# Benchtop centrifugal vacuum concentrator, acid-resistant

**Who needs it**
Peptide, DNA and drug laboratories dry many small samples a day, often from dilute acids that ruin ordinary equipment.

**What it is**
A benchtop machine that spins open sample tubes in a heated chamber under vacuum, so that solvent boils off without bumping. Pump and cold trap are separate products.

**Volume and cost**
- 1,000 a year
- Parts and assembly at most €1,800 each; all tooling at most €80,000

**Targets**
- At least 110 microtubes of 1.5 ml (10.8 mm body, 13 mm rim, up to 40 mm long), each with up to 1 ml
- At least 200 g in every tube
- Chamber settings to at least 80 °C; walls from 20 to 60 °C within 20 minutes
- Closed, with fittings: at most 420 wide, 550 deep, 320 mm high
- At most 25 kg
- Samples visible during a run
- Lid opens with under 30 N and stays open
- Rotor lifts out without tools

**Environment**
- Vapours of dilute hydrochloric, acetic and trifluoroacetic acid, and ammonia, down to 2 mbar
- Wiped with detergent or 70% ethanol

**Safety**
- IEC 61010-1 and 61010-2-020; the housing bears a 30 N push
- Lid stays shut while the rotor turns, even after a power cut; a simple tool then frees the samples
- Chamber vents itself when power fails
- A badly loaded rotor stops by itself

**Must connect to**
- Vacuum hose of 13 mm bore; gauge tube of 6.35 mm bore
- 230 V by an IEC C13 cord; it also switches the pump (up to 4.4 A, IEC plug)

The designer's answer:

## From the tube to the chamber

I start with the tube, because it sets the chamber, and the chamber sets the machine. In a fast rotor the liquid's surface stands almost upright, so an upright open tube would empty itself. A tilted tube with a 9 mm bore loses only a wedge, 9/tan(tilt) long. At 35° that is 12.9 mm, or 0.4 ml. Of about 1.8 ml to the brim, more than 1.3 ml stays, against the 1 ml asked.

Rings at radii of 90, 105 and 120 mm take 30, 36 and 42 tubes, with about 5 mm between neighbouring rims. That makes 108, two short. A fourth ring of 24 at 75 mm uses room that is already there and brings 132. The foot of a 40 mm tube in the outer ring swings at 120 + 40 sin 35° + 5.4 cos 35° = 147 mm, so a chamber bore of 305 mm leaves 5 mm. A tilt of 45° would hold 0.1 ml more, but would put that foot at 152 mm, almost on the wall. A fifth ring at 135 mm would hit it.

The inner ring sets the speed: 200 g at 75 mm needs 1,545 rpm. I take 1,725 rpm, which gives 249 g at the inner tubes' mouths and about 470 g at the outer tubes' feet.

The rotor is a gravity die casting in A356 aluminium, turned, drilled in an indexing jig, balanced and PTFE-coated. It rests on a 4 mm cross pin in the shaft. Three slots with wide lead-ins meet in ridges under its hub, so it drops home at any angle and lifts out by a waisted knob.

## Eight kilonewtons on a window

The user wants to see the samples, so the lid is a window. Acrylic softens near 100 °C and crazes in solvent, so it is glass. Air presses on it over the seal's radius: π × 0.158² × 101,300 = 7.9 kN. For a plate resting on its edge, 1.21 p (r/t)² gives 8.5 MPa at 19 mm thickness and 13.6 MPa at 15 mm. Plain plate glass has some 45 MPa in a short test; if two thirds of that is lost under lasting load, 15 MPa is left. At 15 mm only a tenth would be in hand, so I choose 19 mm; toughening after cutting adds a reserve.

The glass must lie flat on its rubber gasket and follow it down as the pressure falls. A fixed hinge would hold up its rear edge. The two hinge pins therefore float at least 1.2 mm each way in slots, and the load goes from glass through gasket straight into the chamber's wall. The cabinet carries none of it.

The frame round the glass is polyurethane, cast in one pour round the disc and its threaded inserts. An injection mould for a frame 28 mm deep would take too much of the tooling money, and such thick sections would sink. An extruded aluminium leaf carries the lid. Its raised tail lands on the hinge bracket at 109°, with the lid's weight well past balance, so it stays open.

The chamber is A356, gravity die cast, machined and lined with PTFE. A stainless pan would be pitted by hydrochloric acid and would spread heat about ten times worse. The floor is 10 mm thick; held at its edge it sees 0.75 p (152.5/10)² = 18 MPa, which is little for this alloy: even without heat treatment it yields only at some 80 MPa.

## A drive that acid cannot reach

A shaft through the floor needs a rubbing seal, which would wear in acid vapour and leak at 2 mbar. I drive through a closed wall instead. Two steel hubs with six samarium-cobalt magnets each face one another across a 2 mm stainless closure plate. With 1 mm of air on both sides and a 0.5 mm cover on each hub, the magnets stand 5 mm apart. Air pressure bends the plate by about 0.05 mm; at 1 mm thickness it would be eight times that, nearly half the air gap. I estimate that the coupling carries 0.5 N m. The 30 W motor gives 30/188 = 0.16 N m at 1,800 rpm, so at its rated torque the magnets should not slip.

The upper shaft is nickel alloy C-22 in two zirconia bearings, and a rubber slinger covers their housing.

Beside the chamber, with a belt, the motor would make the machine 322 + 85 + 3 + 23 = 433 mm wide with walls and fittings, over the limit. In a rear corner it would fit, but the lower hub would then need bearings, a belt and two pulleys. So the motor goes underneath and carries the hub on its own shaft. It is a flat type, 38 mm long: one of 75 mm would reach through the floor, or lift chamber and lid by more than 10 mm. It hangs from the chamber on three 25 mm pillars, which set the magnets' gap without adjustment.

## Heat and shaking

The chamber has about 4.8 kg of aluminium. A 300 W mat under its floor needs 4.8 × 900 × 40 / 300 = 576 s for 40 K, before losses. A separate cut-out opens at 120 °C. The chamber stands on four stainless posts, 80.5 mm long and 13 mm across flats. With the chamber 80 K above the base they leak about 9 W; aluminium posts would leak nearly 100 W.

The rotor turns at 29 Hz. Four soft feet of 45 N/mm under 20 kg give a bounce at √(180,000/20)/2π = 15 Hz, so the machine runs above it. The chamber must not sway near 29 Hz either, so its posts stand on two ribs, 6 mm high, embossed in the floor. I estimate over 40 Hz, which a tap test must confirm. An accelerometer on the control board stops a badly loaded rotor.

## Shut until it stands still

A sprung bolt enters a steel strike on the lid, and a coil is to draw it back only at standstill, which still needs a sensor at the upper hub. Without power the lid stays locked; a screwdriver through a slot in the left side slides the bolt back. It does so even while the rotor coasts, so a label of 40 × 20 mm under the slot says to wait until the rotor is seen through the glass to stand. The bolt's contact and a lid switch, in series, feed the motor's relay, so an open lid means no drive whatever the controller does. The vent valve is open at rest, so a power cut lets air in.

## A housing without large tools

A moulded shell of this size would eat most of the tooling budget. Base and cabinet are instead 1.5 mm steel, turret-punched, folded and powder-coated. The front panel is 1 mm stainless, where drips land. Only the bezel and its keys have shapes that earn injection moulds. Motor, bearings, magnets, valve, lock, switches and 24 V supply are bought.

## Order of assembly

Feet, sockets, supply and control board go on the base. Chamber, spindle, coupling, motor and heater are built as one unit and lowered in on the posts; the hose barb is then screwed in through the rear wall. The cabinet comes down with bezel and lock already fitted. Power switch, hinge bracket and front panel follow, then gasket, rotor and lid.

## Check against the brief

Capacity is met: 132 tubes, 1.3 ml each. So is the force, 249 g or more. Settings reach 100 °C; whether the mat holds that, and the warm-up, about 10 minutes without losses, are to be tested. Closed size is met at 373 × 490 × 289 mm over barb, coupling, switch and hinge tail, against 420 × 550 × 320 mm; the coupling's insert may add 47 mm of width at most. Mass is met at about 20 kg against 25 kg. The samples can be seen. The lid needs about 26 N at its lip and stays open, and the rotor lifts out by hand with 14.5 N. Hose barb and mains sockets fit their counterparts; the gauge tube does not fit the coupling by itself, so an insert for it is bought and packed with each machine. The pump's 4.4 A and the machine's own 350/230 = 1.5 A make 5.9 A, within the inlet's 10 A; switching the pump's starting current is to be tested.

Self-venting is met by layout. Tool release is met, with the label at its slot against use while the rotor coasts. The lid lock holds without power, but a lid that stays shut until standstill is not yet met, as the wait relies on the motor's speed signal. If the magnets slip, that signal can read zero while the rotor runs on, so before release a sensor must be added that watches the upper hub itself and keeps the coil off until it stands. Its place, where the lower hub's magnets do not mask the upper hub's, and its input on the control board have still to be worked out, and the wait is then to be tested. The model still lacks this sensor and the insert for the coupling. The imbalance stop, the 30 N push and both standards, with rotor containment and the glass's surface temperature, are to be tested. So are acid resistance over years, tightness at 2 mbar, and wiping of bezel, keys and lid frame with detergent and 70% ethanol. Cost is not yet worked out, and must be before release, against €1,800 a machine and €80,000 for tooling; folded housing, poured lid frame, extruded leaf and bought drive parts serve it.

Some weak spots stay open. A scratch through the PTFE exposes aluminium to acid; how users find and repair one must be settled before release. The open lid leans about 115 mm out behind the rear wall. Open tube caps overhang the next ring, so a full rotor is loaded from the inside outward. The buyer has yet to be asked whether that room and that order suit the laboratories. After a power cut the controller waits out the coasting time, which has still to be measured, before it unlocks; until the upper hub has its sensor, that rests on software.

design.py (build123d, millimetres) builds the pieces and their assembly, and ends with product, the parts list, where each made piece names the folder of its shop programs. Its other words: bodies: what moves as one, the first standing still; joins: how the copies of a body hold; joints: a tree, each at 0 in the pose drawn; after: joints that move first; holds_by: the pair that keeps a setting, or hand, or load; loose: taken away before the rest moves; stops: copies that meet at the end of a range; couples: gears, screws, belts and cables; followers: pushed along until they touch; springs: their two ends; order: each copy with the way it comes from, and how far; show: about six seconds of the product at work; comes_out: pulls right out; yearly: how many are made in a year; spec: the ratings, loads, sizes and flows of such a product; turn: leaves its place by turning; harnesses: wires and cables with their ends, holds and runs, cut to length. Part 1 of 3:

FILE: design.py
"""Benchtop centrifugal vacuum concentrator, acid-resistant."""
from math import asin, atan2, cos, degrees, hypot, radians, sin, sqrt, tan

from build123d import *


# Cabinet and base
HALF, DEPTH, TOP = 175, 424, 246  # the cabinet's front edge is y = 0
SHEET, BEND_R = 1.5, 1.5
FOOT_H = 10
FLOOR = FOOT_H + SHEET
KNEE_Z, BROW_Y = 185, 70  # ends of the cabinet's sloping edge
AXIS_Y = DEPTH / 2  # chamber and rotor
WELL_R = 163.5  # opening for the chamber
VENT, VENT_PITCH, VENT_Y, VENT_Z, VENT_ROWS = (19, 6.35), (31.75, 12.7), 100.5, (30.5, 191), 4
VENT_FIELDS = [(1, z, 10) for z in VENT_Z] + [(-1, VENT_Z[1], 9)]  # side, lowest row, columns
VENTS = [(side, VENT_Y + i * VENT_PITCH[0], z + j * VENT_PITCH[1]) for side, z, columns in VENT_FIELDS for j in range(VENT_ROWS) for i in range(columns)]
ROCKER_Y, ROCKER_Z, ROCKER_CUT = 38.5, 51, (21.2, 37)
GAUGE_Y, GAUGE_Z, GAUGE_HOLE = 384, 215, 12.5
FLANGE, FLANGE_END, FLANGE_NOTCH = 20, DEPTH - 6, (8, 110)  # the notch lets the chamber pass
FLANGE_STEP, SHELF_STEP = FLOOR + 3.75, TOP - 5.25  # reliefs where cabinet and base pass each other
CABINET_SCREWS = [(s * (HALF - 11), AXIS_Y + y) for s in (-1, 1) for y in (-152, -102, 102, 152)]  # the inner ones at the ends of the ribs
COLLAR_H, CLEAR_M3, CLEAR_M4, CLEAR_M6 = 1.4, 3.4, 4.5, 6.6
BASE_HALF, REAR, SHELF_Y = HALF - 2, DEPTH - 0.5, 395
FEET = [(s * 135, y) for s in (-1, 1) for y in (20, 395)]
SOCKET_X, SOCKET_Z, SOCKET_CUTS = (120, 65), 55, [(0, 27.5, 32), (5, 32.5, 24.8)]  # rise, width and height for IEC 60320 C14 and sheet F
BRIDGE, BRIDGES = (18, 4, 3), [(147, 325), (147, 215), (147, 115), (-70, 144), (-125, 150), (-147, 345), (-147, 230), (-147, 115)]  # for cable ties
RIB, RIB_R = (258, 20, 6), 8  # two carry the posts; the chamber sways on them above 40 Hz, the machine on its feet under 20 Hz, and the rotor turns at 29 Hz
POST_FOOT = FLOOR + RIB[2]
EARTH_STUDS = [(115, 345), (30, 345), (135, 145), (-10, 370), (-112, 75), (-105, 25)]  # inlet, pump outlet, 24 V unit, chamber, cabinet, front panel
CABINET_STUD, PANEL_STUD = (11.5 - HALF, 38), (-7, 60)  # their own earths; on the panel, degrees round the bow and height
BOARD, BOARD_Y, BOARD_Z, PCB, BOARD_CORNER = (170, 80), 45, FOOT_H + 10, 1.6, 2
BOARD_HOLES = [(x, y) for x in (-80, -12, 80) for y in (-35, 35)]
MAINS_PLUGS, PLUG_PEG = [(60.5, y) for y in (-27, -9, 9, 27)], (-1.5, 3.4, 1.4)  # pin 1 of each JST VH header; place and hole of its peg
RING_T, WASHER = 1.2, (4.3, 8, 0.5)  # ring terminal and toothed washer
SUPPLY, SUPPLY_AT, SUPPLY_HOLES, SUPPLY_WASHER = (97, 99, 30), (94, 230), (62, 74), (3.2, 7, 0.5)  # its screws may enter 2 mm

# Front panel and labels
BOW_R, BOW_Y, SKIN, CORNER_R, LAND, WAIST = 900, -40.5, 1, 10, 2, 161
BOW = degrees(asin((HALF - 0.5 - SKIN - CORNER_R - LAND) / (BOW_R - SKIN - CORNER_R)))  # half of the bowed angle
SEAM = 0.3
BASE_R, BASE_CORNER = BOW_R - SKIN - SEAM, 7  # the base's front edge, behind the panel
CLIP_T, CLIP_W, CLIP_HOLE, CLIP_ANGLES = 2, 16, 7, (-9, 0, 9)
TONGUE, TONGUE_Z = (24, 16, 1.5), 148  # keeps the panel's flank in line with the cabinet's edge, which takes a push
FILM = 0.25
STRIPE, STRIPE_Z, NAMEPLATE, NAMEPLATE_AT = (324, 32), 132, (124, 32), (5.1, 43)  # at: degrees round the bow, height
WARNING, WARNING_Y, WARNING_Z = (126.5, 63.5), (98.5, 225.5), 110
STRIPE_R, NAMEPLATE_R, WARNING_R = 5, 15.5, 1.5
RELEASE_LABEL, RELEASE_LABEL_AT = (40, 20), (68, 209)  # on the left side, under the slot of the lid's release and clear of the vents

# Bezel; on its face x runs across, y up the slope and z outward
SLOPE = degrees(atan2(TOP - KNEE_Z, BROW_Y))
PANEL = Plane(origin=(0, -11, 218), x_dir=(1, 0, 0), z_dir=(0, -sin(radians(SLOPE)), cos(radians(SLOPE))))
FACE_R, WALL, DRAFT, SKIRT_Y, SKIRT_R = 1350, 3, 1, -42.5, 12
SCOOP_R, SCOOP_Z = 88, 229
SCOOP_FALL, SCOOP_BACK = 3, 172  # it drains to the front; its back wall, at this radius, keeps spills out and fingers off the hot chamber
SEAT = PANEL.to_local_coords(Vector(0, 0, KNEE_Z)).Z + SEAM  # where the bezel's rim and bosses lie
LUG_X, LUG_HOLES, LUG_SPAN = 163.5, (2, 56), (-6, 64)
KEY, RUN_KEY_D, KEY_FIRST, KEY_PITCH = (12.5, 10), 13, (55.5, 16), (31.5, 12.7)
KEY_COLUMNS, KEY_ROWS = [KEY_FIRST[0] + k * KEY_PITCH[0] for k in range(4)], [KEY_FIRST[1] - k * KEY_PITCH[1] for k in range(3)]
KEY_TOP, RUN_KEY_TOP, KEY_FOOT, KEY_TRAVEL, STEM_D, KEY_FIT = 8.5, 5.5, -2.5, 0.3, 3.5, 0.2
KEY_FLANGE, KEY_NECK = 1, 7  # the flange keeps a key behind the bezel
SWITCH_H = (11, 9.5, 7, 7)  # by column, so that the keys follow the bow
KEYS = [(KEY_COLUMNS[c], KEY_ROWS[r], SWITCH_H[c]) for c, r in ((0, 0), (0, 1), (0, 2), (1, 0), (1, 1), (1, 2), (2, 2), (3, 0))]
KEY_BOARD, KEY_BOARD_AT, KEY_BOARD_Z, KEY_PLUG = (112, 46), (101, 3.5), -18.5, (103, 3)
KEY_BOARD_HOLES = [(x, y) for x in (71.5, 135) for y in (-13, 20)]
WINDOW, WINDOW_R, WINDOW_X, DISPLAY_Z = (77, 12), 2, -113, -19.5
WINDOW_PANE = (WINDOW[0] + 6, WINDOW[1] + 6)  # it lies in a recess, and the overlay seals its edge
DISPLAY_HOLES = [(WINDOW_X + x, y) for x in (-37.5, 37.5) for y in (-15.5, 15.5)]  # LCD module 1601
OVERLAY_T, OVERLAY_HALF, OVERLAY_TOP, OVERLAY_LOW, OVERLAY_DIP = 0.8, 167.5, (34, 46), (-30.5, -19), (12, 75)
FIELD = (17, 42)

# Chamber
BORE_R, RIM_R, RIM_Z, BAND_Z, PAN_Z, UNDER_Z, PAN_FILLET = 152.5, 161, 253, 241, 120, 110, 6
BOSS_R, BOSS_Z, OPENING_R, ORING_GROOVE = 54, 105, 33, (36.5, 40.5, 2.4)
FLANGE_GROOVE = (34, 36.1, 1.2)  # its O-ring keeps what lies on the floor out of the magnets' room
POST_CIRCLE, POST_Z, POST_BOSS_R, POST_AF, EARTH_ANGLE = 144, 98, 10, 13, 112.5
HOUSING_CIRCLE, PLATE_CIRCLE, PLATE_D, PLATE_T = 40, 47, 106, 2
HEATER_R, HEATER_PATCH, SENSOR_R, CUTOUT_PITCH = (60, 105), (45, -80), 119, 24
PORTS = {"pump": (90, 205, 16, 1.5), "gauge": (105, GAUGE_Z, 10, 1), "vent": (105, 185, 10, 1)}  # degrees, height, thread, pitch
PORT_SEAT, PORT_RINGS = 6.5, {16: (16.2, 22, 1.5), 10: (10.2, 14, 1.5)}  # each fitting is screwed home with sealant on a DIN 7603 ring, on a spot face this far from the bore
SPOT_FACES = {d: outside + 2 for d, (_, outside, _) in PORT_RINGS.items()}
VALVE_L, BREATH_HOLE, BREATH_X = 54, 12, (REAR - AXIS_Y) / tan(radians(PORTS["vent"][0]))  # the vent valve breathes through the rear wall
BARB_AF, BARB_BORE, BARB_HOLE = 22, 8.5, 28
GASKET_SQUEEZE, GASKET_GRIP = 0.6, 0.5  # the lid stands as vacuum pulls it down; at rest it is higher by the squeeze

# Drive and rotor; set screws, posts, pillars and the screws of motor, housing and plates go in with thread locker
MOTOR_CIRCLE, MOTOR_PLATE_T, PILLAR_L = 32, 2, 25  # the motor hangs from the chamber, so the pillars set the magnets' gap
PILLAR_Z = BOSS_Z - PLATE_T - PILLAR_L
MOTOR_Z = PILLAR_Z - MOTOR_PLATE_T
HUB_R, HUB_T, HUB_BOSS_R, HUB_H, HUB_BORE, HUB_SCREW_Z, AIR_GAP = 31, 7, 8, 17.5, 8, 9.5, 1
COVER_T, COVER_BORE = 0.5, 12  # pulse-laser-welded round both edges, it seals the magnets in their hub
UPPER_HUB_Z, LOWER_HUB_Z = BOSS_Z + AIR_GAP + COVER_T, BOSS_Z - PLATE_T - AIR_GAP - COVER_T
MAGNET_D, MAGNET_T, POCKET_D, MAGNET_CIRCLE, MAGNETS, FLAT = 15, 5, 15.1, 21, 6, 3
BEARING_ID, BEARING_OD, BEARING_W = 12, 28, 8
INNER_SPACER, OUTER_SPACER, CIRCLIP_PLAY = (12.1, 16, 14), (24, 27.9, 13.9), 0.2  # bore, outside, length; the press stops on the inner one, not through the balls
BEARING_Z = (UPPER_HUB_Z + HUB_H, UPPER_HUB_Z + HUB_H + BEARING_W + INNER_SPACER[2])
SHOULDER_Z = BEARING_Z[1] + BEARING_W
FLANGE_R, FLANGE_T, TOWER_R, TOWER_Z, CIRCLIP_GROOVE, CIRCLIP_Z = 45, 4, 18, SHOULDER_Z + 4, (29.4, 1.3), SHOULDER_Z + CIRCLIP_PLAY
SLINGER = (15, 44, 2)  # stretched on the shaft, it throws drips clear of the bearings
SHAFT_D, SHAFT_TOP, PIN_Z, PIN_D, PIN_L = 16, 218, 168, 4, 24
ROTOR_SEAT_R, SHAFT_NOSE = SHAFT_D / 2 - 0.05, (7.75, 23)  # the seat leaves room for the coat in the rotor's bore; the thinner nose takes a tilted rotor
RINGS, TUBE_ANGLE, TUBE_HOLE, TUBE_LEAD = {75: 24, 90: 30, 105: 36, 120: 42}, 35, 11, 0.5  # radius: places for 1.5 and 2 ml microtubes
WEB_Z, DISH_R, DISH_T, ROTOR_FOOT, ROTOR_HUB_R, PIN_SLOT = 180, (65, 130), 10, 163, (15, 17, 18), 4.4
PIN_SLOTS, SLOT_LEAD = 3, 4  # their lead-ins meet in ridges, so the pin finds a slot at any angle
ROTOR_SKIRT, ROTOR_SKIRT_Z = (47, 53), 152  # the loaded rotor stands on it, clear of its tubes
GRIP_R, GRIP_Z, GRIP_COVE = 12.5, (200, 206), 6  # a waist for the fingers
DRAIN_CIRCLE, DRAINS = 60, 4

# Lid, hinge and latch
LID_R, LID_Z, LID_TOP, LID_HALF, LID_FRONT, LIP_Y, LIP_Z, PANE_R = 175, 251, 279, 146, 20, 8, 268.5, 150
GLASS_R, GLASS_T, GLASS_Z = 170, 19, 257
HINGE_Y, HINGE_Z, LEAF_HALF, LEAF_T, LEAF_Y, WEB_Y, TAIL = 406, 271, 103, 3, 385, 393, (423, 287.5)  # the tail clears the deck with the pins at the foot of their slots
HINGE_SCREWS, LEAF_SCREW_Z = (-85, 0, 85), 258.5
LEAF_PLAY, LEAF_LEAD = 0.6, 1  # of the lid's tongue in the coated channel
BRACKET_T, BRACKET_W, BEND_RELIEF, JOURNAL_D, EYE_W = 5, 18, (10, 4, 14), 7.95, 8.3
STOP_SETBACK = 1  # of the bracket's rear edge, so that the open lid leans well past its balance
FLOAT = 1.2  # of the pins in their slots, each way, so that the glass lies flat on the gasket and follows it under vacuum
PORT_D, PORT_DEPTH, PORT_CONE = 8, 8, 0.9  # the journal goes on into the leaf, and keeps bending off the thread
TAIL_ROOT = (HINGE_Y + 4, LID_TOP - LEAF_T / 2)
TAIL_SLOPE, STOP_EDGE = atan2(TAIL[1] - TAIL_ROOT[1], TAIL[0] - TAIL_ROOT[0]), (BRACKET_W / 2 - STOP_SETBACK, HINGE_Z - TOP - BRACKET_T)  # the tail lands on the bracket's rear edge
TAIL_OFFSET = (TAIL_ROOT[1] - HINGE_Z) * cos(TAIL_SLOPE) - (TAIL_ROOT[0] - HINGE_Y) * sin(TAIL_SLOPE) - LEAF_T / 2
LID_OPEN = round(degrees(TAIL_SLOPE + asin(TAIL_OFFSET / hypot(*STOP_EDGE)) + atan2(STOP_EDGE[1], STOP_EDGE[0])), 1)

# Lid lock: a spring shoots the bolt, and the coil holds it back only while the rotor stands
STRIKE_X, STRIKE_Y, STRIKE_TIP, STRIKE_W, STRIKE_T, STRIKE_FOOT, STRIKE_EYE = -132, 86, 212.5, 18, 2, 30, (12, 13)
STRIKE_SCREWS = [(STRIKE_X, STRIKE_Y - back) for back in (11, 23)]
STRIKE_SLOT, STRIKE_SLOT_AT, LATCH_SPAN = (22, 9), (STRIKE_X, STRIKE_Y - 2), (34, 110)  # too narrow for a finger
SOLENOID_SIZE, SOLENOID_Y, BOLT, BOLT_Z, BOLT_REACH, BOLT_STROKE = (22, 42, 18), 80, 8, 227.5, 9.5, 7.5  # y: the face that the bolt leaves
LATCH_T, LATCH_X = 2, STRIKE_X - SOLENOID_SIZE[0] / 2
LATCH_STUDS, SOLENOID_SCREWS = [(LATCH_X - 14, y) for y in (87, 103)], (SOLENOID_Y - 37, SOLENOID_Y - 22)
RELEASE_PIN, RELEASE_Y = (3, 40), SOLENOID_Y - 5  # without power, a screwdriver slides it forward through a slot in the left side
LEVER_HINGE, LEVER_TOP, LEVER_FREE, LEVER_ANGLE, PLUNGER_X, SENSOR_Y = (-11.5, 8.2, 5.15), 0.9, 6.89, 0.2, 6.3, 52  # the lid switch is well past its switching point before vacuum pulls the lid down
SENSOR_Z = STRIKE_TIP - LEVER_HINGE[1] - LEVER_TOP - (STRIKE_Y + STRIKE_T / 2 - SENSOR_Y - LEVER_HINGE[0]) * tan(radians(LEVER_ANGLE))
SENSOR_SCREWS = [(SENSOR_Y + s * 11.1, SENSOR_Z - s * 5.15) for s in (-1, 1)]  # microswitch V3

# Power switch: in each pole a sprung plunger passes over the ridge of the contact blade, and snaps the rocker onto its other stop
ROCKER_THROW, ROCKER_UNDER, ROCKER_WELL, ROCKER_FLOOR, POLES, BARRIER_T = 20, -2, (33, 18.4), -14, (-5.5, 5.5), 2
ROCKER_PLUNGER, ROCKER_BARREL = (3, 7), (3.2, 5, 9.5)  # diameter and length; bore, outside and reach from the pivot
BLADE, BLADE_RAMP, BLADE_SLOPE, CRADLE_DEPTH, CRADLE_PLAY = (18, 4, 0.6), 6, 20, 1.5, 0.1
SPRING_WIRE, SPRING_D, SPRING_COILS, SPRING_FREE, SPRING_FITTED = 0.4, 3, 10, 10, 7.5
BLADE_FOOT = ROCKER_FLOOR + BLADE[2] / 2
BLADE_RIDGE = BLADE_FOOT + BLADE_RAMP * tan(radians(BLADE_SLOPE))
NOSE_Z = (BLADE_RIDGE * cos(radians(BLADE_SLOPE)) + (BLADE[2] + ROCKER_PLUNGER[0]) / 2) / cos(radians(BLADE_SLOPE + ROCKER_THROW / 2))  # centre of the plunger's nose, along its barrel
SPRING_Z = NOSE_Z + ROCKER_PLUNGER[1] - ROCKER_PLUNGER[0] / 2
BARRELS = [Pos(x, 0) * Rot(ROCKER_THROW / 2, 0, 0) for x in POLES]

# Centre lines of the folded pieces
MID = SHEET / 2
CABINET_LINE = [(s * x, z) for s in (-1, 1) for x, z in [(HALF - FLANGE, FLOOR + MID), (HALF - MID, FLOOR + MID), (HALF - MID, TOP - MID)][::-s]]
BASE_LINE = [(BOW_Y, FOOT_H + MID), (REAR - MID, FOOT_H + MID), (REAR - MID, TOP - SHEET - MID), (SHELF_Y, TOP - SHEET - MID)]
CLIP_LINE = [(CLIP_T / 2, 22), (CLIP_T / 2, CLIP_T / 2), (16, CLIP_T / 2)]
LUG_LINE = [(-MID, -16), (-MID, -MID), (-18, -MID)]
STRIKE_LINE = [(STRIKE_Y, STRIKE_TIP), (STRIKE_Y, LID_Z + STRIKE_T / 2), (STRIKE_Y - STRIKE_FOOT, LID_Z + STRIKE_T / 2)]
EAR_X = LEAF_HALF + 0.5 + BRACKET_T / 2
BRACKET_LINE = [(s * EAR_X, z) for s in (-1, 1) for z in (HINGE_Z + BRACKET_W, TOP + BRACKET_T / 2)[::-s]]
LATCH_LINE = [(LATCH_X - LATCH_T / 2, 192), (LATCH_X - LATCH_T / 2, TOP - SHEET - LATCH_T / 2), (LATCH_X - 23, TOP - SHEET - LATCH_T / 2)]
BLADE_LINE = [(-BLADE[0] / 2, BLADE_FOOT), (-BLADE_RAMP, BLADE_FOOT), (0, BLADE_RIDGE), (BLADE_RAMP, BLADE_FOOT), (BLADE[0] / 2, BLADE_FOOT)]

# Outlines of the turned pieces, (radius, height) from the top down
SHAFT_TIP = [(SHAFT_NOSE[0] - 1.5, SHAFT_TOP), (SHAFT_NOSE[0], SHAFT_TOP - 2.5), (SHAFT_NOSE[0], SHAFT_TOP - SHAFT_NOSE[1]), (ROTOR_SEAT_R, SHAFT_TOP - SHAFT_NOSE[1] - 2)]
SHAFT_RELIEF = [(BEARING_ID / 2 + 0.005, BEARING_Z[1]), (BEARING_ID / 2 - 0.2, BEARING_Z[1] - 1), (BEARING_ID / 2 - 0.2, BEARING_Z[0] + BEARING_W + 3), (BEARING_ID / 2 + 0.005, BEARING_Z[0] + BEARING_W + 2)]
SHAFT_OUTLINE = [*SHAFT_TIP, (ROTOR_SEAT_R, SHOULDER_Z), (BEARING_ID / 2 + 0.005, SHOULDER_Z), *SHAFT_RELIEF,
                 (BEARING_ID / 2 + 0.005, BEARING_Z[0] + 1), (BEARING_ID / 2 - 0.5, BEARING_Z[0] + 0.5), (HUB_BORE / 2 - 0.01, BEARING_Z[0] + 0.5),
                 (HUB_BORE / 2 - 0.01, BOSS_Z + 2.5), (HUB_BORE / 2 - 0.5, BOSS_Z + 2)]
HOUSING_OUTLINE = [(TOWER_R - 0.5, TOWER_Z), (TOWER_R, TOWER_Z - 0.5), (TOWER_R, PAN_Z + FLANGE_T + 2), (TOWER_R + 2, PAN_Z + FLANGE_T), (FLANGE_R - 0.5, PAN_Z + FLANGE_T),
                   (FLANGE_R, PAN_Z + FLANGE_T - 0.5), (FLANGE_R, PAN_Z), (OPENING_R - 0.04, PAN_Z), (OPENING_R - 0.04, PAN_Z - 1.4), (OPENING_R - 0.4, PAN_Z - 1.8)]
HOUSING_BORE = [(BEARING_OD / 2 + 0.5, TOWER_Z), (BEARING_OD / 2, TOWER_Z - 0.5), (BEARING_OD / 2, BEARING_Z[0]), (OUTER_SPACER[0] / 2, BEARING_Z[0]), (OUTER_SPACER[0] / 2, HOUSING_OUTLINE[-1][1])]
HUB_OUTLINE = [(HUB_BOSS_R - 0.3, HUB_H), (HUB_BOSS_R, HUB_H - 0.3), (HUB_BOSS_R, HUB_T), (HUB_R - 0.5, HUB_T), (HUB_R, HUB_T - 0.5), (HUB_R, 0)]
STUD_OUTLINE = [(2.3, 9), (3, 8.3), (3, 1.6), (2.3, 1.6), (2.3, 0)]  # M6 with its relief
PIN_OUTLINE = [(5.75, 19), (6.25, 18.5), (6.25, 13.5), (5.75, 13), (4.5, 13), (4.5, BRACKET_T + 1), (JOURNAL_D / 2, BRACKET_T + 1), (JOURNAL_D / 2, -PORT_DEPTH)]
PIN_OUTLINE += [(r, -PORT_DEPTH - PORT_CONE - z) for r, z in [(2.5, 0), (1.9, 0), (1.9, 1.4), (2.5, 1.4), (2.5, 9.4), (1.9, 10)]]  # M5
BARB_L, BARB_HEX = 85, (10, 64.5)
BARB_CRESTS = [(r, BARB_L - 5.5 * k - dz) for k in range(3) for r, dz in ((6.35, 0), (7.15, 3.5), (7.15, 4), (6.35, 4))]  # 12.7 mm tail for 13 mm vacuum hose
BARB_THREAD = [(6.9, BARB_HEX[0]), (6.9, 7.7), (8, 7.7), (8, 1.1), (6.9, 0)]  # M16 x 1.5
BARB_Z = PORT_SEAT + PORT_RINGS[16][2] - BARB_HEX[0]

UP, DOWN = (Align.CENTER, Align.CENTER, Align.MIN), (Align.CENTER, Align.CENTER, Align.MAX)


def polygon(points, plane=Plane.XZ):
    return plane * Face(Wire.make_polygon(points))


def half_section(outline):
    """Closes a turned outline along its axis."""
    return polygon([(0, outline[0][1]), *outline, (0, outline[-1][1])])


def folded(line, thickness, radius, plane):
    """The section of a folded sheet about its centre line."""
    with BuildSketch(plane) as section:
        with BuildLine():
            FilletPolyline(line, radius=radius + thickness / 2)
        trace(line_width=thickness)
    return section.sketch


def circle_of(radius, count, start=0):
    return [(radius * cos(radians(start + 360 * k / count)), radius * sin(radians(start + 360 * k / count))) for k in range(count)]


def film(shape, radius, thickness):
    """A flat shape laid on a cylinder that lies along y, its crown at z = 0."""
    with BuildPart() as laid:
        with BuildSketch(Plane.XZ):
            with Locations((0, -radius)):
                Circle(radius + thickness)
                Circle(radius, mode=Mode.SUBTRACT)
        extrude(amount=60, both=True)
        extrude(shape, amount=30, both=True, mode=Mode.INTERSECT)
    return laid.part


def face_z(x):
    return sqrt(FACE_R**2 - x * x) - FACE_R


def on_bow(angle, z):
    """A place on the front panel's outside, with y inward."""
    return Pos(0, BOW_Y + BOW_R, z) * Rot(0, 0, angle) * Pos(0, -BOW_R, 0)


def port(name):
    """A port of the chamber: z points outward from the bore."""
    angle, z = PORTS[name][:2]
    return Pos(0, 0, z) * Rot(0, 0, angle) * Pos(BORE_R, 0, 0) * Rot(0, 90, 0)


def seat_z(r):
    return WEB_Z + (r - DISH_R[0]) * tan(radians(TUBE_ANGLE))


def tube_place(r, angle):
    """The mouth of a hole of the rotor: z points out of it."""
    return Rot(0, 0, angle) * Pos(r, 0, seat_z(r)) * Rot(0, -TUBE_ANGLE, 0)


CLIP_SCREWS = [tuple((on_bow(a, 0) * Pos(0, SKIN + 0.04 + CLIP_HOLE)).position)[:2] for a in CLIP_ANGLES]
POSTS = circle_of(POST_CIRCLE, 4, 45)
EARTH_BOSS = circle_of(POST_CIRCLE, 1, EARTH_ANGLE)
POST_SCREWS = [(x, AXIS_Y + y) for x, y in POSTS]
RIB_Y = [y for x, y in POST_SCREWS if x > 0]
PILLARS = circle_of(PLATE_CIRCLE, 3)
STANDOFFS = [(x, BOARD_Y + y) for x, y in BOARD_HOLES]
SUPPLY_SCREWS = [(SUPPLY_AT[0] + s * SUPPLY_HOLES[0] / 2, SUPPLY_AT[1] + t * SUPPLY_HOLES[1] / 2) for s in (-1, 1) for t in (-1, 1)]
BASE_HOLES = {CLEAR_M3: SUPPLY_SCREWS, 4: EARTH_STUDS, 4.2: STANDOFFS, CLEAR_M4: CABINET_SCREWS + CLIP_SCREWS, CLEAR_M6: POST_SCREWS}
SENSOR_HOLES = [(-CUTOUT_PITCH / 2, -SENSOR_R), (CUTOUT_PITCH / 2, -SENSOR_R), (-SENSOR_R, 0)]
TUBE_PLACES = [tube_place(r, 360 * k / n) for r, n in RINGS.items() for k in range(n)]


def make_cabinet():
    with BuildPart() as cabinet:
        extrude(folded(CABINET_LINE, SHEET, BEND_R, Plane.XZ), amount=DEPTH, dir=(0, 1, 0))
        extrude(polygon([(0, KNEE_Z), (BROW_Y, TOP), (0, TOP)], Plane.YZ), amount=HALF, both=True, mode=Mode.SUBTRACT)
        with Locations((0, 0, TOP - SHEET - BEND_R)):  # the top's front edge is cut square
            Box(2 * HALF, 2 * BROW_Y, 5, align=UP, mode=Mode.SUBTRACT)
        with Locations((0, DEPTH, FLANGE_STEP)):  # clears the base's rear bend
            Box(2 * HALF, 2 * (DEPTH - FLANGE_END), 10, align=DOWN, mode=Mode.SUBTRACT)
        with Locations((0, AXIS_Y, FLOOR)):
            Box(2 * (HALF - FLANGE + FLANGE_NOTCH[0]), FLANGE_NOTCH[1], 5, mode=Mode.SUBTRACT)
        with BuildSketch(Plane.XY.offset(TOP)):
            with Locations((0, AXIS_Y)):
                Circle(WELL_R)
            with Locations(STRIKE_SLOT_AT):
                Rectangle(*STRIKE_SLOT)
            with Locations([(x, HINGE_Y) for x in HINGE_SCREWS]):
                Circle(CLEAR_M4 / 2)
            with Locations(LATCH_STUDS):
                Circle(2)
        extrude(amount=-SHEET, mode=Mode.SUBTRACT)
        for side in (-1, 1):
            with BuildSketch(Plane.YZ.offset(side * HALF)):
                with Locations([(y, z) for s, y, z in [*VENTS, (-1, RELEASE_Y, BOLT_Z)] if s == side]):
                    SlotOverall(*VENT)
                with Locations((ROCKER_Y, ROCKER_Z) if side > 0 else (GAUGE_Y, GAUGE_Z)):
                    Rectangle(*ROCKER_CUT) if side > 0 else Circle(GAUGE_HOLE / 2)
            extrude(amount=-side * SHEET, mode=Mode.SUBTRACT)
        with Locations([(x, y, FLOOR) for x, y in CABINET_SCREWS]):  # drawn collars, M4
            Cylinder(2 + MID, SHEET + COLLAR_H, align=UP)
            Cylinder(2, SHEET + COLLAR_H, align=UP, mode=Mode.SUBTRACT)
        with Locations((*CABINET_STUD, FLOOR)):
            Cylinder(2, SHEET, align=UP, mode=Mode.SUBTRACT)
    return cabinet.part


def make_base():
    """Floor, rear wall, and the shelf that carries the hinge."""
    length, width, rise = BRIDGE
    with BuildPart() as base:
        extrude(folded(BASE_LINE, SHEET, BEND_R, Plane.YZ), amount=BASE_HALF, both=True)
        with BuildSketch() as plan:
            with Locations((0, BOW_Y + BOW_R)):
                Circle(BASE_R)
            Rectangle(2 * BASE_HALF, 2 * DEPTH, mode=Mode.INTERSECT)
            chamfer(plan.vertices().group_by(Axis.Y)[0], BASE_CORNER)
        extrude(amount=TOP, mode=Mode.INTERSECT)
        with Locations([(s * BASE_HALF, DEPTH, SHELF_STEP) for s in (-1, 1)]):  # lets the cabinet's flanges pass
            Box(2 * FLANGE, 80, 10, align=UP, mode=Mode.SUBTRACT)
        with BuildSketch(Plane.XZ.offset(-REAR)):
            for x, (lift, *cut) in zip(SOCKET_X, SOCKET_CUTS):
                with Locations((x, SOCKET_Z + lift)):
                    Rectangle(*cut)
            with Locations((0, PORTS["pump"][1])):
                Circle(BARB_HOLE / 2)
            with Locations((BREATH_X, PORTS["vent"][1])):
                Circle(BREATH_HOLE / 2)
        extrude(amount=SHEET, mode=Mode.SUBTRACT)
        for z, mode in ((FLOOR, Mode.ADD), (FOOT_H, Mode.SUBTRACT)):
            with BuildSketch(Plane.XY.offset(z)):
                with Locations([(0, y) for y in RIB_Y]):
                    RectangleRounded(RIB[0] + 2 * RIB[2], RIB[1] + 2 * RIB[2], RIB_R + RIB[2])
            extrude(amount=RIB[2], taper=45, mode=mode)
        for d, places in BASE_HOLES.items():
            with Locations([(x, y, FOOT_H) for x, y in places]):
                Cylinder(d / 2, SHEET + RIB[2], align=UP, mode=Mode.SUBTRACT)
        with Locations([(x, y, FOOT_H) for x, y in FEET] + [(x, HINGE_Y, TOP - 2 * SHEET - COLLAR_H) for x in HINGE_SCREWS]):
            Cylinder(2 + MID, SHEET + COLLAR_H, align=UP)  # drawn collars, M4
            Cylinder(2, SHEET + COLLAR_H, align=UP, mode=Mode.SUBTRACT)
        arch = [(-length / 2, 0), (rise - length / 2, rise), (length / 2 - rise, rise), (length / 2, 0)]
        for x, y in BRIDGES:
            for z, mode in ((FLOOR, Mode.ADD), (FOOT_H, Mode.SUBTRACT)):
                extrude(polygon([(y + u, z + v) for u, v in arch], Plane.YZ.offset(x)), amount=width / 2, both=True, mode=mode)
    return base.part


def make_front_panel():
    with BuildPart() as panel:
        with BuildSketch(Plane.XY.offset(FOOT_H)):
            with BuildLine():
                bow = JernArc((0, BOW_Y + SKIN / 2), (1, 0), BOW_R - SKIN / 2, BOW)
                land = Line(bow @ 1, bow @ 1 + (bow % 1) * LAND)
                corner = JernArc(land @ 1, land % 1, CORNER_R + SKIN / 2, 90 - BOW)
                Line(corner @ 1, ((corner @ 1).X, -SEAM))
            trace(line_width=SKIN)
            mirror(about=Plane.YZ)
        extrude(amount=WAIST - SEAM - FOOT_H)
    return panel.part


def make_panel_clip():
    with BuildPart() as clip:
        extrude(folded(CLIP_LINE, CLIP_T, CLIP_T, Plane.YZ), amount=CLIP_W / 2, both=True)
        with Locations((0, CLIP_HOLE, 0)):
            Hole(2)  # M4
    return clip.part


def make_panel_tongue():
    with BuildPart() as tongue:
        with BuildSketch():
            RectangleRounded(*TONGUE[:2], 3)
        extrude(amount=TONGUE[2])
    return tongue.part


def make_bezel_lug():
    with BuildPart() as lug:
        extrude(folded(LUG_LINE, SHEET, BEND_R, Plane.XZ), amount=(LUG_SPAN[1] - LUG_SPAN[0]) / 2, both=True)
        with Locations([(LUG_X - HALF + SHEET, y - sum(LUG_SPAN) / 2, 0) for y in LUG_HOLES]):
            Hole(2)
    return lug.part


def bezel_body(wall):
    """The bezel's outside (wall 0) or the room inside it, run on past its open back."""
    with BuildPart() as scoop:  # for the fingers, under the lid's lip
        with Locations((0, 0, SCOOP_Z + SCOOP_R)):
            Cylinder(SCOOP_R + wall, 400, rotation=(90 + SCOOP_FALL, 0, 0))
        with Locations((0, AXIS_Y, TOP)):
            Cylinder(SCOOP_BACK - wall, 400, mode=Mode.SUBTRACT)
    with BuildPart() as body:
        with BuildSketch(Plane.XY.offset(WAIST - wall)) as plan:
            with Locations((0, SKIRT_Y + BOW_R)):
                Circle(BOW_R - wall)
            Rectangle(2 * (HALF - wall), 300 + 2 * wall, mode=Mode.INTERSECT)
            fillet(plan.vertices().group_by(Axis.Y)[0], SKIRT_R - wall)
        extrude(amount=100, taper=DRAFT)
        with Locations(PANEL * Pos(0, 0, -FACE_R) * Rot(90, 0, 0)):
            Cylinder(FACE_R - wall, 600, rotation=(0, 0, -90), mode=Mode.INTERSECT)
        face = body.faces().filter_by(GeomType.CYLINDER).sort_by(SortBy.AREA)[-1]
        fillet([e for e in face.edges() if e.center().Z < TOP], 6 - wall)
        split(bisect_by=Plane.XY.offset(TOP - wall), keep=Keep.BOTTOM)
        if not wall:
            fillet([e for e in body.edges().group_by(Axis.Z)[-1] if e.center().Y < 140], 2.5)
        add(scoop.part, mode=Mode.SUBTRACT)
    return body.part


def bezel_back(reach=200):
    """All that lies under and behind the bezel's rim."""
    up = SEAM * tan(radians(45 - SLOPE / 2))
    rim = [(-reach, WAIST), (-SEAM, WAIST), (-SEAM, KNEE_Z + up), (BROW_Y - SEAM, TOP + up), (2 * reach, TOP + up), (2 * reach, -reach), (-reach, -reach)]
    with BuildPart() as back:
        extrude(polygon(rim, Plane.YZ), amount=HALF + reach, both=True)
    return back.part


def window_recess():
    with BuildSketch() as flat:
        with Locations((WINDOW_X, 0)):
            RectangleRounded(WINDOW_PANE[0] + 0.6, WINDOW_PANE[1] + 0.6, WINDOW_R)
    return Pos(0, 0, -OVERLAY_T) * film(flat.face(), FACE_R - OVERLAY_T, 2 * OVERLAY_T)


def make_bezel():
    outside, room = (PANEL.to_local_coords(bezel_body(w)) for w in (0, WALL))
    bosses = [(s * LUG_X, y, SEAT, 7, 2.8) for s in (-1, 1) for y in LUG_HOLES]
    bosses += [(x, y, KEY_BOARD_Z, 6, 2.3) for x, y in KEY_BOARD_HOLES] + [(x, y, DISPLAY_Z, 4.6, 1.75) for x, y in DISPLAY_HOLES]
    with BuildPart() as bezel:
        for x, y, z, d, _ in bosses:
            with Locations((x, y, z)):
                Cone(d / 2, d / 2 - z * tan(radians(DRAFT)), -z, align=UP)
        add(PANEL.to_local_coords(bezel_body(WALL / 2)), mode=Mode.INTERSECT)
        add(outside - room - PANEL.to_local_coords(bezel_back()))
        with Locations(PANEL.location.inverse() * Pos(0, AXIS_Y, TOP)):
            Cylinder(WELL_R, 80, mode=Mode.SUBTRACT)
        for x, y, z, _, pilot in bosses:
            roof = min(face_z(x), (TOP - PANEL.origin.Z - (y + pilot) * PANEL.y_dir.Z) / PANEL.z_dir.Z)
            with Locations((x, y, z)):
                Cone(pilot / 2 + 0.08, pilot / 2 - 0.12, min(roof - 2.2 - z, 7 * pilot), align=UP, mode=Mode.SUBTRACT)
        for k, (x, y, _) in enumerate(KEYS):
            a, b = KEY if k < 7 else (RUN_KEY_D, RUN_KEY_D)
            for dz, play in ((-5, 0.5), (1, 0.35)):
                with BuildSketch(Plane.XY.offset(face_z(x) + dz)):
                    with Locations((x, y)):
                        Ellipse(a / 2 + play, b / 2 + play)
            loft(mode=Mode.SUBTRACT)
        with BuildSketch(Plane.XY.offset(-14)):
            with Locations((WINDOW_X, 0)):
                RectangleRounded(WINDOW[0] - 3, WINDOW[1] - 2.4, 1.5)
        extrude(amount=14, taper=DRAFT, mode=Mode.SUBTRACT)
        add(window_recess(), mode=Mode.SUBTRACT)
    return bezel.part


def overlay_outline():
    w = OVERLAY_HALF
    with BuildSketch() as flat:
        with BuildLine():
            for mid, end in (OVERLAY_TOP, OVERLAY_LOW):
                ThreePointArc((-w, end), (0, mid), (w, end))
            for s in (-1, 1):
                Line((s * w, OVERLAY_LOW[1]), (s * w, OVERLAY_TOP[1]))
        make_face()
        fillet(flat.vertices().group_by(Axis.Y)[-1], 14)
        fillet(flat.vertices().group_by(Axis.Y)[0], 6)
        with Locations((0, sum(OVERLAY_DIP))):
            Circle(OVERLAY_DIP[1], mode=Mode.SUBTRACT)
    return flat.face()


def overlay_flat():
    with BuildSketch() as flat:
        add(overlay_outline())
        with Locations([key[:2] for key in KEYS[:7]]):
            Ellipse(KEY[0] / 2 + 0.45, KEY[1] / 2 + 0.45, mode=Mode.SUBTRACT)
        with Locations(KEYS[7][:2]):
            Circle(RUN_KEY_D / 2 + 0.45, mode=Mode.SUBTRACT)
        with Locations((WINDOW_X, 0)):
            RectangleRounded(*WINDOW, WINDOW_R, mode=Mode.SUBTRACT)
    return flat.face()


def overlay_lines():
    """The border, and the fields round the keys."""
    with BuildSketch() as fields:
        with Locations([(x, KEY_ROWS[1]) for x in KEY_COLUMNS[:3]]):
            SlotOverall(FIELD[1], FIELD[0], rotation=90)
        with Locations(KEYS[7][:2]):
            Circle(RUN_KEY_D / 2 + 3)
    return [*fields.wires(), overlay_outline().outer_wire().offset_2d(-3, kind=Kind.INTERSECTION)]


def make_overlay():
    with BuildPart() as overlay:
        add(film(overlay_flat(), FACE_R, OVERLAY_T))
        for line in overlay_lines():
            groove = Face(line.offset_2d(0.2), [line.offset_2d(-0.2)])
            with Locations((0, 0, OVERLAY_T - 0.3)):
                add(film(groove, FACE_R + OVERLAY_T - 0.3, 1), mode=Mode.SUBTRACT)
    return overlay.part


def rounded_film(size, corner, radius, thickness=FILM):
    with BuildSketch() as flat:
        RectangleRounded(*size, corner)
    return film(flat.face(), radius, thickness)


def make_display_window():
    return rounded_film(WINDOW_PANE, WINDOW_R, FACE_R - OVERLAY_T, OVERLAY_T)


def make_stripe_label():
    return rounded_film(STRIPE, STRIPE_R, BOW_R)


def make_name_label():
    return rounded_film(NAMEPLATE, NAMEPLATE_R, BOW_R)


def make_warning_label(size=WARNING):
    with BuildPart() as label:
        with BuildSketch():
            RectangleRounded(*size, WARNING_R)
        extrude(amount=FILM)
    return label.part


def make_release_label():
    """Says to wait until the rotor is seen to stand."""
    return make_warning_label(RELEASE_LABEL)


def key_body(size, top, wall=0):
    """A domed cap, or the room inside it; z = 0 is the end of the switch's stem."""
    with BuildPart() as body:
        for z, lean in ((KEY_FOOT, 0.1), (top, -0.1)):
            with BuildSketch(Plane.XY.offset(z)):
                Ellipse(size[0] / 2 - wall + lean, size[1] / 2 - wall + lean)
        loft()
        with Locations((0, 0, top - 15)):
            Sphere(15 - wall, rotation=(0, 90, 0), mode=Mode.INTERSECT)
        if not wall:
            for z, lean in ((KEY_FOOT, 0), (top - KEY_NECK, -0.1)):
                with BuildSketch(Plane.XY.offset(z)):
                    Ellipse(size[0] / 2 + KEY_FLANGE + lean, size[1] / 2 + KEY_FLANGE + lean)
            loft()
    return body.part


def make_key(size=KEY, top=KEY_TOP):
    bore = (STEM_D - KEY_FIT) / 2
    with BuildPart() as key:
        add(key_body(size, top))
        add(key_body(size, top, 1.2), mode=Mode.SUBTRACT)
        socket = [(bore, KEY_FOOT), (2.6, KEY_FOOT), (2.72, top - 1), (0, top - 1), (0, top - 1.25), (1.3, top - 1.25), (1.35, 0), (bore, 0)]
        revolve(polygon(socket), Axis.Z)
    return key.part


def make_run_key():
    return make_key((RUN_KEY_D, RUN_KEY_D), RUN_KEY_TOP)


def bare_board(size, holes):
    with BuildPart() as board:
        with BuildSketch():
            RectangleRounded(*size, BOARD_CORNER)
            with Locations(holes):
                Circle(1.6, mode=Mode.SUBTRACT)
        extrude(amount=PCB)
    return board.part


def make_control_board():
    with BuildPart() as board:
        add(bare_board(BOARD, BOARD_HOLES))
        with Locations([(x + PLUG_PEG[0], y + PLUG_PEG[1]) for x, y in MAINS_PLUGS]):
            Hole(PLUG_PEG[2] / 2)
    return board.part


def make_key_board():
    return bare_board(KEY_BOARD, [(x - KEY_BOARD_AT[0], y - KEY_BOARD_AT[1]) for x, y in KEY_BOARD_HOLES])


def chamber_body():
    """The chamber's outside, as it is cast under the turned band."""
    foot_r = RIM_R - (BAND_Z - UNDER_Z) * tan(radians(DRAFT))
    with BuildPart() as body:
        with BuildSketch(Plane.XZ) as section:
            Polygon((0, BOSS_Z), (BOSS_R, BOSS_Z), (BOSS_R + 2, UNDER_Z), (foot_r, UNDER_Z), (RIM_R, BAND_Z), (RIM_R, RIM_Z), (0, RIM_Z), align=None)
            fillet(section.vertices().group_by(Axis.Y)[1].sort_by(Axis.X)[-1], 3)
        revolve(axis=Axis.Z)
        with Locations([(x, y, POST_Z) for x, y in POSTS + EARTH_BOSS]):
            Cone(POST_BOSS_R - 1, POST_BOSS_R, UNDER_Z - POST_Z, align=UP)
        fillet([e for e in body.edges() if abs(e.center().Z - UNDER_Z) < 0.01 and e.radius < HEATER_R[0]], 1.6)
    return body.part


def tapped(d, length, pitch, depth):
    """A blind tapped hole that goes down from z = 0."""
    core = (d - pitch) / 2
    with BuildPart() as hole:
        revolve(half_section([(d / 2, 0), (d / 2, -length), (core, -length), (core, -depth), (0.01, -depth - 0.6 * core)]), Axis.Z)
    return hole.part


# Blind threads: diameter, length, pitch, drilled depth
HOUSING_TAP, PLATE_TAP, SENSOR_TAP, POST_TAP, LEAF_TAP = (4, 7.5, 0.7, 9.5), (4, 8, 0.7, 10.5), (3, 5.5, 0.5, 7), (6, 12.5, 1, 16), (5, 20.5, 0.8, 23)


def make_chamber():
    with BuildPart() as chamber:
        add(chamber_body())
        with BuildSketch(Plane.XZ) as section:
            Polygon((0, BOSS_Z), (OPENING_R, BOSS_Z), (OPENING_R, PAN_Z), (BORE_R, PAN_Z), (BORE_R, RIM_Z), (0, RIM_Z), align=None)
            fillet(section.vertices().group_by(Axis.Y)[1].sort_by(Axis.X)[-1], PAN_FILLET)
            for (inner, outer, deep), z in ((ORING_GROOVE, BOSS_Z), (FLANGE_GROOVE, PAN_Z - FLANGE_GROOVE[2])):
                Polygon((inner, z), (outer, z), (outer, z + deep), (inner, z + deep), align=None)
        revolve(axis=Axis.Z, mode=Mode.SUBTRACT)
        with Locations([(x, y, PAN_Z) for x, y in circle_of(HOUSING_CIRCLE, 3, 90)]):
            add(tapped(*HOUSING_TAP), mode=Mode.SUBTRACT)
        for places, z, tap in ((circle_of(PLATE_CIRCLE, 6), BOSS_Z, PLATE_TAP), (SENSOR_HOLES, UNDER_Z, SENSOR_TAP), (POSTS, POST_Z, POST_TAP), (EARTH_BOSS, POST_Z, PLATE_TAP)):
            with Locations([Pos(x, y, z) * Rot(180, 0, 0) for x, y in places]):
                add(tapped(*tap), mode=Mode.SUBTRACT)
        for name, (_, _, d, _) in PORTS.items():
            with Locations(port(name)):
                Cylinder(d / 2, 30, mode=Mode.SUBTRACT)
                with Locations((0, 0, PORT_SEAT)):
                    Cylinder(SPOT_FACES[d] / 2, 5, align=UP, mode=Mode.SUBTRACT)
    return chamber.part


GASKET_SECTION = [(BORE_R + GASKET_GRIP, RIM_Z), (BORE_R + GASKET_GRIP, RIM_Z - 5), (BORE_R - 1.8, RIM_Z - 5), (BORE_R - 2, GLASS_Z - 2), (BORE_R + 3, GLASS_Z + GASKET_SQUEEZE), (RIM_R - 3, GLASS_Z + GASKET_SQUEEZE),
                  (RIM_R + 2, GLASS_Z - 2), (RIM_R + 2.5, TOP + 4), (LID_R - 5, TOP + 1), (LID_R - 5, TOP - GASKET_GRIP), (LID_R - 6.5, TOP - GASKET_GRIP), (WELL_R, TOP + 1.5),
                  (RIM_R - GASKET_GRIP, TOP + 1.5), (RIM_R - GASKET_GRIP, RIM_Z)]


def make_gasket():
    """A channel that is drawn closer than the rim it grips; its lip presses on the deck all round, and sheds spills past the well."""
    with BuildPart() as gasket:
        revolve(polygon(GASKET_SECTION), Axis.Z)
    return gasket.part


def make_closure_plate():
    with BuildPart() as plate:
        Cylinder(PLATE_D / 2, PLATE_T, align=UP)
        with PolarLocations(PLATE_CIRCLE, 6):
            Hole(CLEAR_M4 / 2)
    return plate.part


def make_post():
    with BuildPart() as post:
        with BuildSketch():
            RegularPolygon(POST_AF / 2, 6, major_radius=False)
        extrude(amount=POST_FOOT - POST_Z)
        revolve(half_section(STUD_OUTLINE), Axis.Z)
        with Locations(Pos(0, 0, POST_FOOT - POST_Z) * Rot(180, 0, 0)):
            add(tapped(*POST_TAP), mode=Mode.SUBTRACT)
    return post.part


def make_hose_barb():
    with BuildPart() as barb:
        with BuildSketch(Plane.XY.offset(BARB_HEX[0])):
            RegularPolygon(BARB_AF / 2, 6, major_radius=False)
        extrude(amount=BARB_HEX[1] - BARB_HEX[0])
        revolve(half_section(BARB_CRESTS + [(BARB_CRESTS[0][0], BARB_HEX[1])]), Axis.Z)
        revolve(half_section(BARB_THREAD), Axis.Z)
        Hole(BARB_BORE / 2)
    return barb.part


def make_bearing_housing():
    with BuildPart() as housing:
        revolve(polygon(HOUSING_OUTLINE + HOUSING_BORE[::-1]), Axis.Z)
        with Locations((0, 0, CIRCLIP_Z)):
            Cylinder(CIRCLIP_GROOVE[0] / 2, CIRCLIP_GROOVE[1], align=UP, mode=Mode.SUBTRACT)
        with Locations((0, 0, PAN_Z)):
            with PolarLocations(HOUSING_CIRCLE, 3, 90):
                Hole(CLEAR_M4 / 2)
    return housing.part


def ring(bore, outside, width, align=UP):
    with BuildPart() as part:
        Cylinder(outside / 2, width, align=align)
        Hole(bore / 2)
    return part.part


def make_outer_spacer():
    return ring(*OUTER_SPACER)


def make_inner_spacer():
    return ring(*INNER_SPACER)


def make_slinger():
    return ring(*SLINGER)


SHAFT_FLAT = (UPPER_HUB_Z + HUB_SCREW_Z, 4.5)  # height and width; here and on the motor, its end carries the magnets' pull if the set screw slips


def make_shaft():
    with BuildPart() as shaft:
        revolve(half_section(SHAFT_OUTLINE), Axis.Z)
        with Locations((FLAT + 2, 0, SHAFT_FLAT[0])):
            Box(4, 10, SHAFT_FLAT[1], mode=Mode.SUBTRACT)
        with Locations((0, 0, PIN_Z)):
            Cylinder(PIN_D / 2, 20, rotation=(0, 90, 0), mode=Mode.SUBTRACT)
    return shaft.part


def make_magnet_hub():
    with BuildPart() as hub:
        revolve(half_section(HUB_OUTLINE), Axis.Z)
        Hole(HUB_BORE / 2)
        with PolarLocations(MAGNET_CIRCLE, MAGNETS):
            Cylinder(POCKET_D / 2, MAGNET_T, align=UP, mode=Mode.SUBTRACT)
        with Locations(Pos(0, 0, HUB_SCREW_Z) * Rot(0, 90, 0)):
            Cylinder(2, HUB_BOSS_R, align=UP, mode=Mode.SUBTRACT)  # M4
    return hub.part


def make_magnet_cover():
    return ring(COVER_BORE, 2 * HUB_R, COVER_T)


def make_motor_plate():
    with BuildPart() as plate:
        Cylinder(PLATE_D / 2, MOTOR_PLATE_T, align=UP)
        Hole(13.2)
        with Locations(circle_of(MOTOR_CIRCLE, 4, 45) + PILLARS):
            Hole(CLEAR_M4 / 2)
    return plate.part

def rotor_body(stock=0):
    """The rotor as cast, with stock on the ends of its hub."""
    out, down = DISH_T * sin(radians(TUBE_ANGLE)), DISH_T * cos(radians(TUBE_ANGLE))
    lip, (knob, root, boss) = seat_z(DISH_R[1]), ROTOR_HUB_R
    skirt = [(ROTOR_SKIRT[0], WEB_Z - down), (ROTOR_SKIRT[0] + 0.8, ROTOR_SKIRT_Z), (ROTOR_SKIRT[1] - 0.8, ROTOR_SKIRT_Z), (ROTOR_SKIRT[1], WEB_Z - down)]
    with BuildPart() as body:
        with BuildSketch(Plane.XZ) as section:
            Polygon((0, ROTOR_FOOT - stock), (boss - 0.5, ROTOR_FOOT - stock), (boss, WEB_Z - down), *skirt, (DISH_R[0] + out, WEB_Z - down), (DISH_R[1] + out, lip - down),
                    (DISH_R[1], lip), (DISH_R[0], WEB_Z), (root, WEB_Z), (knob, SHAFT_TOP + stock), (0, SHAFT_TOP + stock), align=None)
            fillet([v for v in section.vertices() if WEB_Z - down - 1 < v.Y < WEB_Z + 1], 3)
            fillet(section.vertices().group_by(Axis.Y)[0], 1.5)
            fillet([v for v in section.vertices() if v.X > DISH_R[1] - 1], 2)
        revolve(axis=Axis.Z)
    return body.part


def make_rotor():
    with BuildPart() as rotor:
        add(rotor_body())
        Hole(SHAFT_D / 2)
        with BuildSketch(Plane.XZ):
            with Locations((GRIP_R + GRIP_COVE, sum(GRIP_Z) / 2)):
                SlotCenterToCenter(GRIP_Z[1] - GRIP_Z[0], 2 * GRIP_COVE, rotation=90)
        revolve(axis=Axis.Z, mode=Mode.SUBTRACT)
        flank = [(PIN_SLOT / 2 + SLOT_LEAD, ROTOR_FOOT), (PIN_SLOT / 2, ROTOR_FOOT + SLOT_LEAD), (PIN_SLOT / 2, PIN_Z + PIN_D / 2)]
        for k in range(PIN_SLOTS):  # slots for the drive pin
            extrude(Rot(0, 0, 180 * k / PIN_SLOTS) * polygon(flank + [(-y, z) for y, z in flank[::-1]], Plane.YZ), amount=22, both=True, mode=Mode.SUBTRACT)
        with PolarLocations(DRAIN_CIRCLE, DRAINS, 45):  # spills run out of the dish
            Hole(CLEAR_M6 / 2)
        with Locations(TUBE_PLACES):  # holes for 1.5 and 2 ml microtubes, which hang by their rims
            CounterSinkHole(TUBE_HOLE / 2, TUBE_HOLE / 2 + TUBE_LEAD, DISH_T + 1, 90)
    return rotor.part


def make_lid_glass():
    with BuildPart() as glass:
        Cylinder(GLASS_R, GLASS_T, align=UP)
    return glass.part


LEAF_INSERTS = [Pos(x, WEB_Y, LEAF_SCREW_Z) * Rot(-90, 0, 0) for x in HINGE_SCREWS]
STRIKE_INSERTS = [Pos(x, y, LID_Z + STRIKE_T) * Rot(180, 0, 0) for x, y in STRIKE_SCREWS]


def make_lid_frame():
    """Cast round the glass and the threaded inserts."""
    turn = atan2(LEAF_Y - AXIS_Y, LEAF_HALF) - atan2(sqrt(LEAF_HALF**2 + (LEAF_Y - AXIS_Y) ** 2 - LID_R**2), LID_R)
    x, y = LID_R * cos(turn), AXIS_Y + LID_R * sin(turn)  # where the tail leaves the round
    with BuildPart() as frame:
        with BuildSketch(Plane.XY.offset(LID_Z)) as plan:
            with BuildLine() as half:
                front = JernArc((0, LIP_Y), (1, 0), 800, degrees(asin(LID_HALF / 800)))
                waist = Line(front @ 1, (LID_HALF, AXIS_Y - sqrt(LID_R**2 - LID_HALF**2)))
                RadiusArc(waist @ 1, (x, y), -LID_R)
                Polyline((x, y), (LEAF_HALF, LEAF_Y), (LEAF_HALF, WEB_Y + 5), (0, WEB_Y + 5))
                mirror(about=Plane.YZ)
            make_face()
            fillet([v for v in plan.vertices() if abs(v.Y - (waist @ 1).Y) < 1], 120)
            fillet([v for v in plan.vertices() if abs(v.Y - (front @ 1).Y) < 1], 10)
            fillet([v for v in plan.vertices() if abs(v.Y - LEAF_Y) < 1], 8)
        extrude(amount=LID_TOP - LID_Z + 1)
        with BuildSketch(Plane.YZ):  # the top falls toward the lip
            with BuildLine():
                crown = JernArc((AXIS_Y - PANE_R, LID_TOP), (-1, 0), 300, 12)
                Polyline(crown @ 1, ((crown @ 1).X, LID_TOP + 5), (DEPTH, LID_TOP + 5), (DEPTH, LID_TOP), crown @ 0)
            make_face()
        extrude(amount=LID_R + 1, both=True, mode=Mode.SUBTRACT)
        fillet([e for e in frame.edges() if e.bounding_box().min.Z > LIP_Z and e.center().Y < WEB_Y + 4 and len([f for f in frame.faces() if e in f.edges() and f.bounding_box().min.Z < LIP_Z]) == 1], 4)
        with BuildSketch(Plane.YZ) as cuts:  # finger room under the lip, and the tongue for the hinge leaf
            Polygon((0, LID_Z - 1), (LID_FRONT + 0.5, LID_Z - 1), (LID_FRONT, LIP_Z), (0, LIP_Z), align=None)
            fillet(cuts.vertices().group_by(Axis.Y)[-1].sort_by(Axis.X)[-1], 3)
            high, low = LID_TOP - LEAF_T, LID_Z + 2 + LEAF_PLAY
            Polygon((LEAF_Y, LID_Z), (DEPTH, LID_Z), (DEPTH, LID_TOP), (LEAF_Y, LID_TOP), (LEAF_Y, high), (WEB_Y - LEAF_LEAD, high), (WEB_Y, high - LEAF_LEAD),
                    (WEB_Y, low + LEAF_LEAD), (WEB_Y - LEAF_LEAD, low), (LEAF_Y, low), align=None)
        extrude(amount=LID_R, both=True, mode=Mode.SUBTRACT)
        room = [(PANE_R + 1.5, LID_TOP + 0.01), (PANE_R, LID_TOP - 1), (PANE_R - 0.2, GLASS_Z + GLASS_T), (GLASS_R, GLASS_Z + GLASS_T), (GLASS_R, GLASS_Z), (RIM_R + 4.5, GLASS_Z), (GLASS_R + 1, LID_Z)]
        revolve(Pos(0, AXIS_Y) * half_section(room), Axis((0, AXIS_Y, 0), (0, 0, 1)), mode=Mode.SUBTRACT)
        with Locations(LEAF_INSERTS + STRIKE_INSERTS):
            Cylinder(2.5, 8, align=DOWN, mode=Mode.SUBTRACT)
        with Locations((STRIKE_X, STRIKE_Y - STRIKE_FOOT / 2, LID_Z)):  # seat of the strike
            Box(STRIKE_W + 1, STRIKE_FOOT + STRIKE_T + 1, STRIKE_T, align=UP, mode=Mode.SUBTRACT)
    return frame.part


def leaf_section():
    """A channel for the lid's tongue, a screw port on the hinge's axis, and the tail that stops the open lid."""
    with BuildSketch() as section:
        Polygon((LEAF_Y, LID_Z), (WEB_Y + LEAF_T, LID_Z), (WEB_Y + LEAF_T, LID_TOP - LEAF_T), (HINGE_Y - 4, LID_TOP - LEAF_T), (HINGE_Y - 4, HINGE_Z),
                (TAIL_ROOT[0], HINGE_Z), (TAIL_ROOT[0], LID_TOP), (LEAF_Y, LID_TOP), (LEAF_Y, LID_TOP - LEAF_T), (WEB_Y, LID_TOP - LEAF_T),
                (WEB_Y, LID_Z + 2), (LEAF_Y, LID_Z + 2), align=None)
        SlotCenterPoint((Vector(TAIL_ROOT) + Vector(TAIL)) / 2, TAIL, LEAF_T)
        with Locations((HINGE_Y, HINGE_Z)):
            Circle(PORT_D / 2 + 2)
            Circle((LEAF_TAP[0] - LEAF_TAP[2]) / 2, mode=Mode.SUBTRACT)
    return section.face()
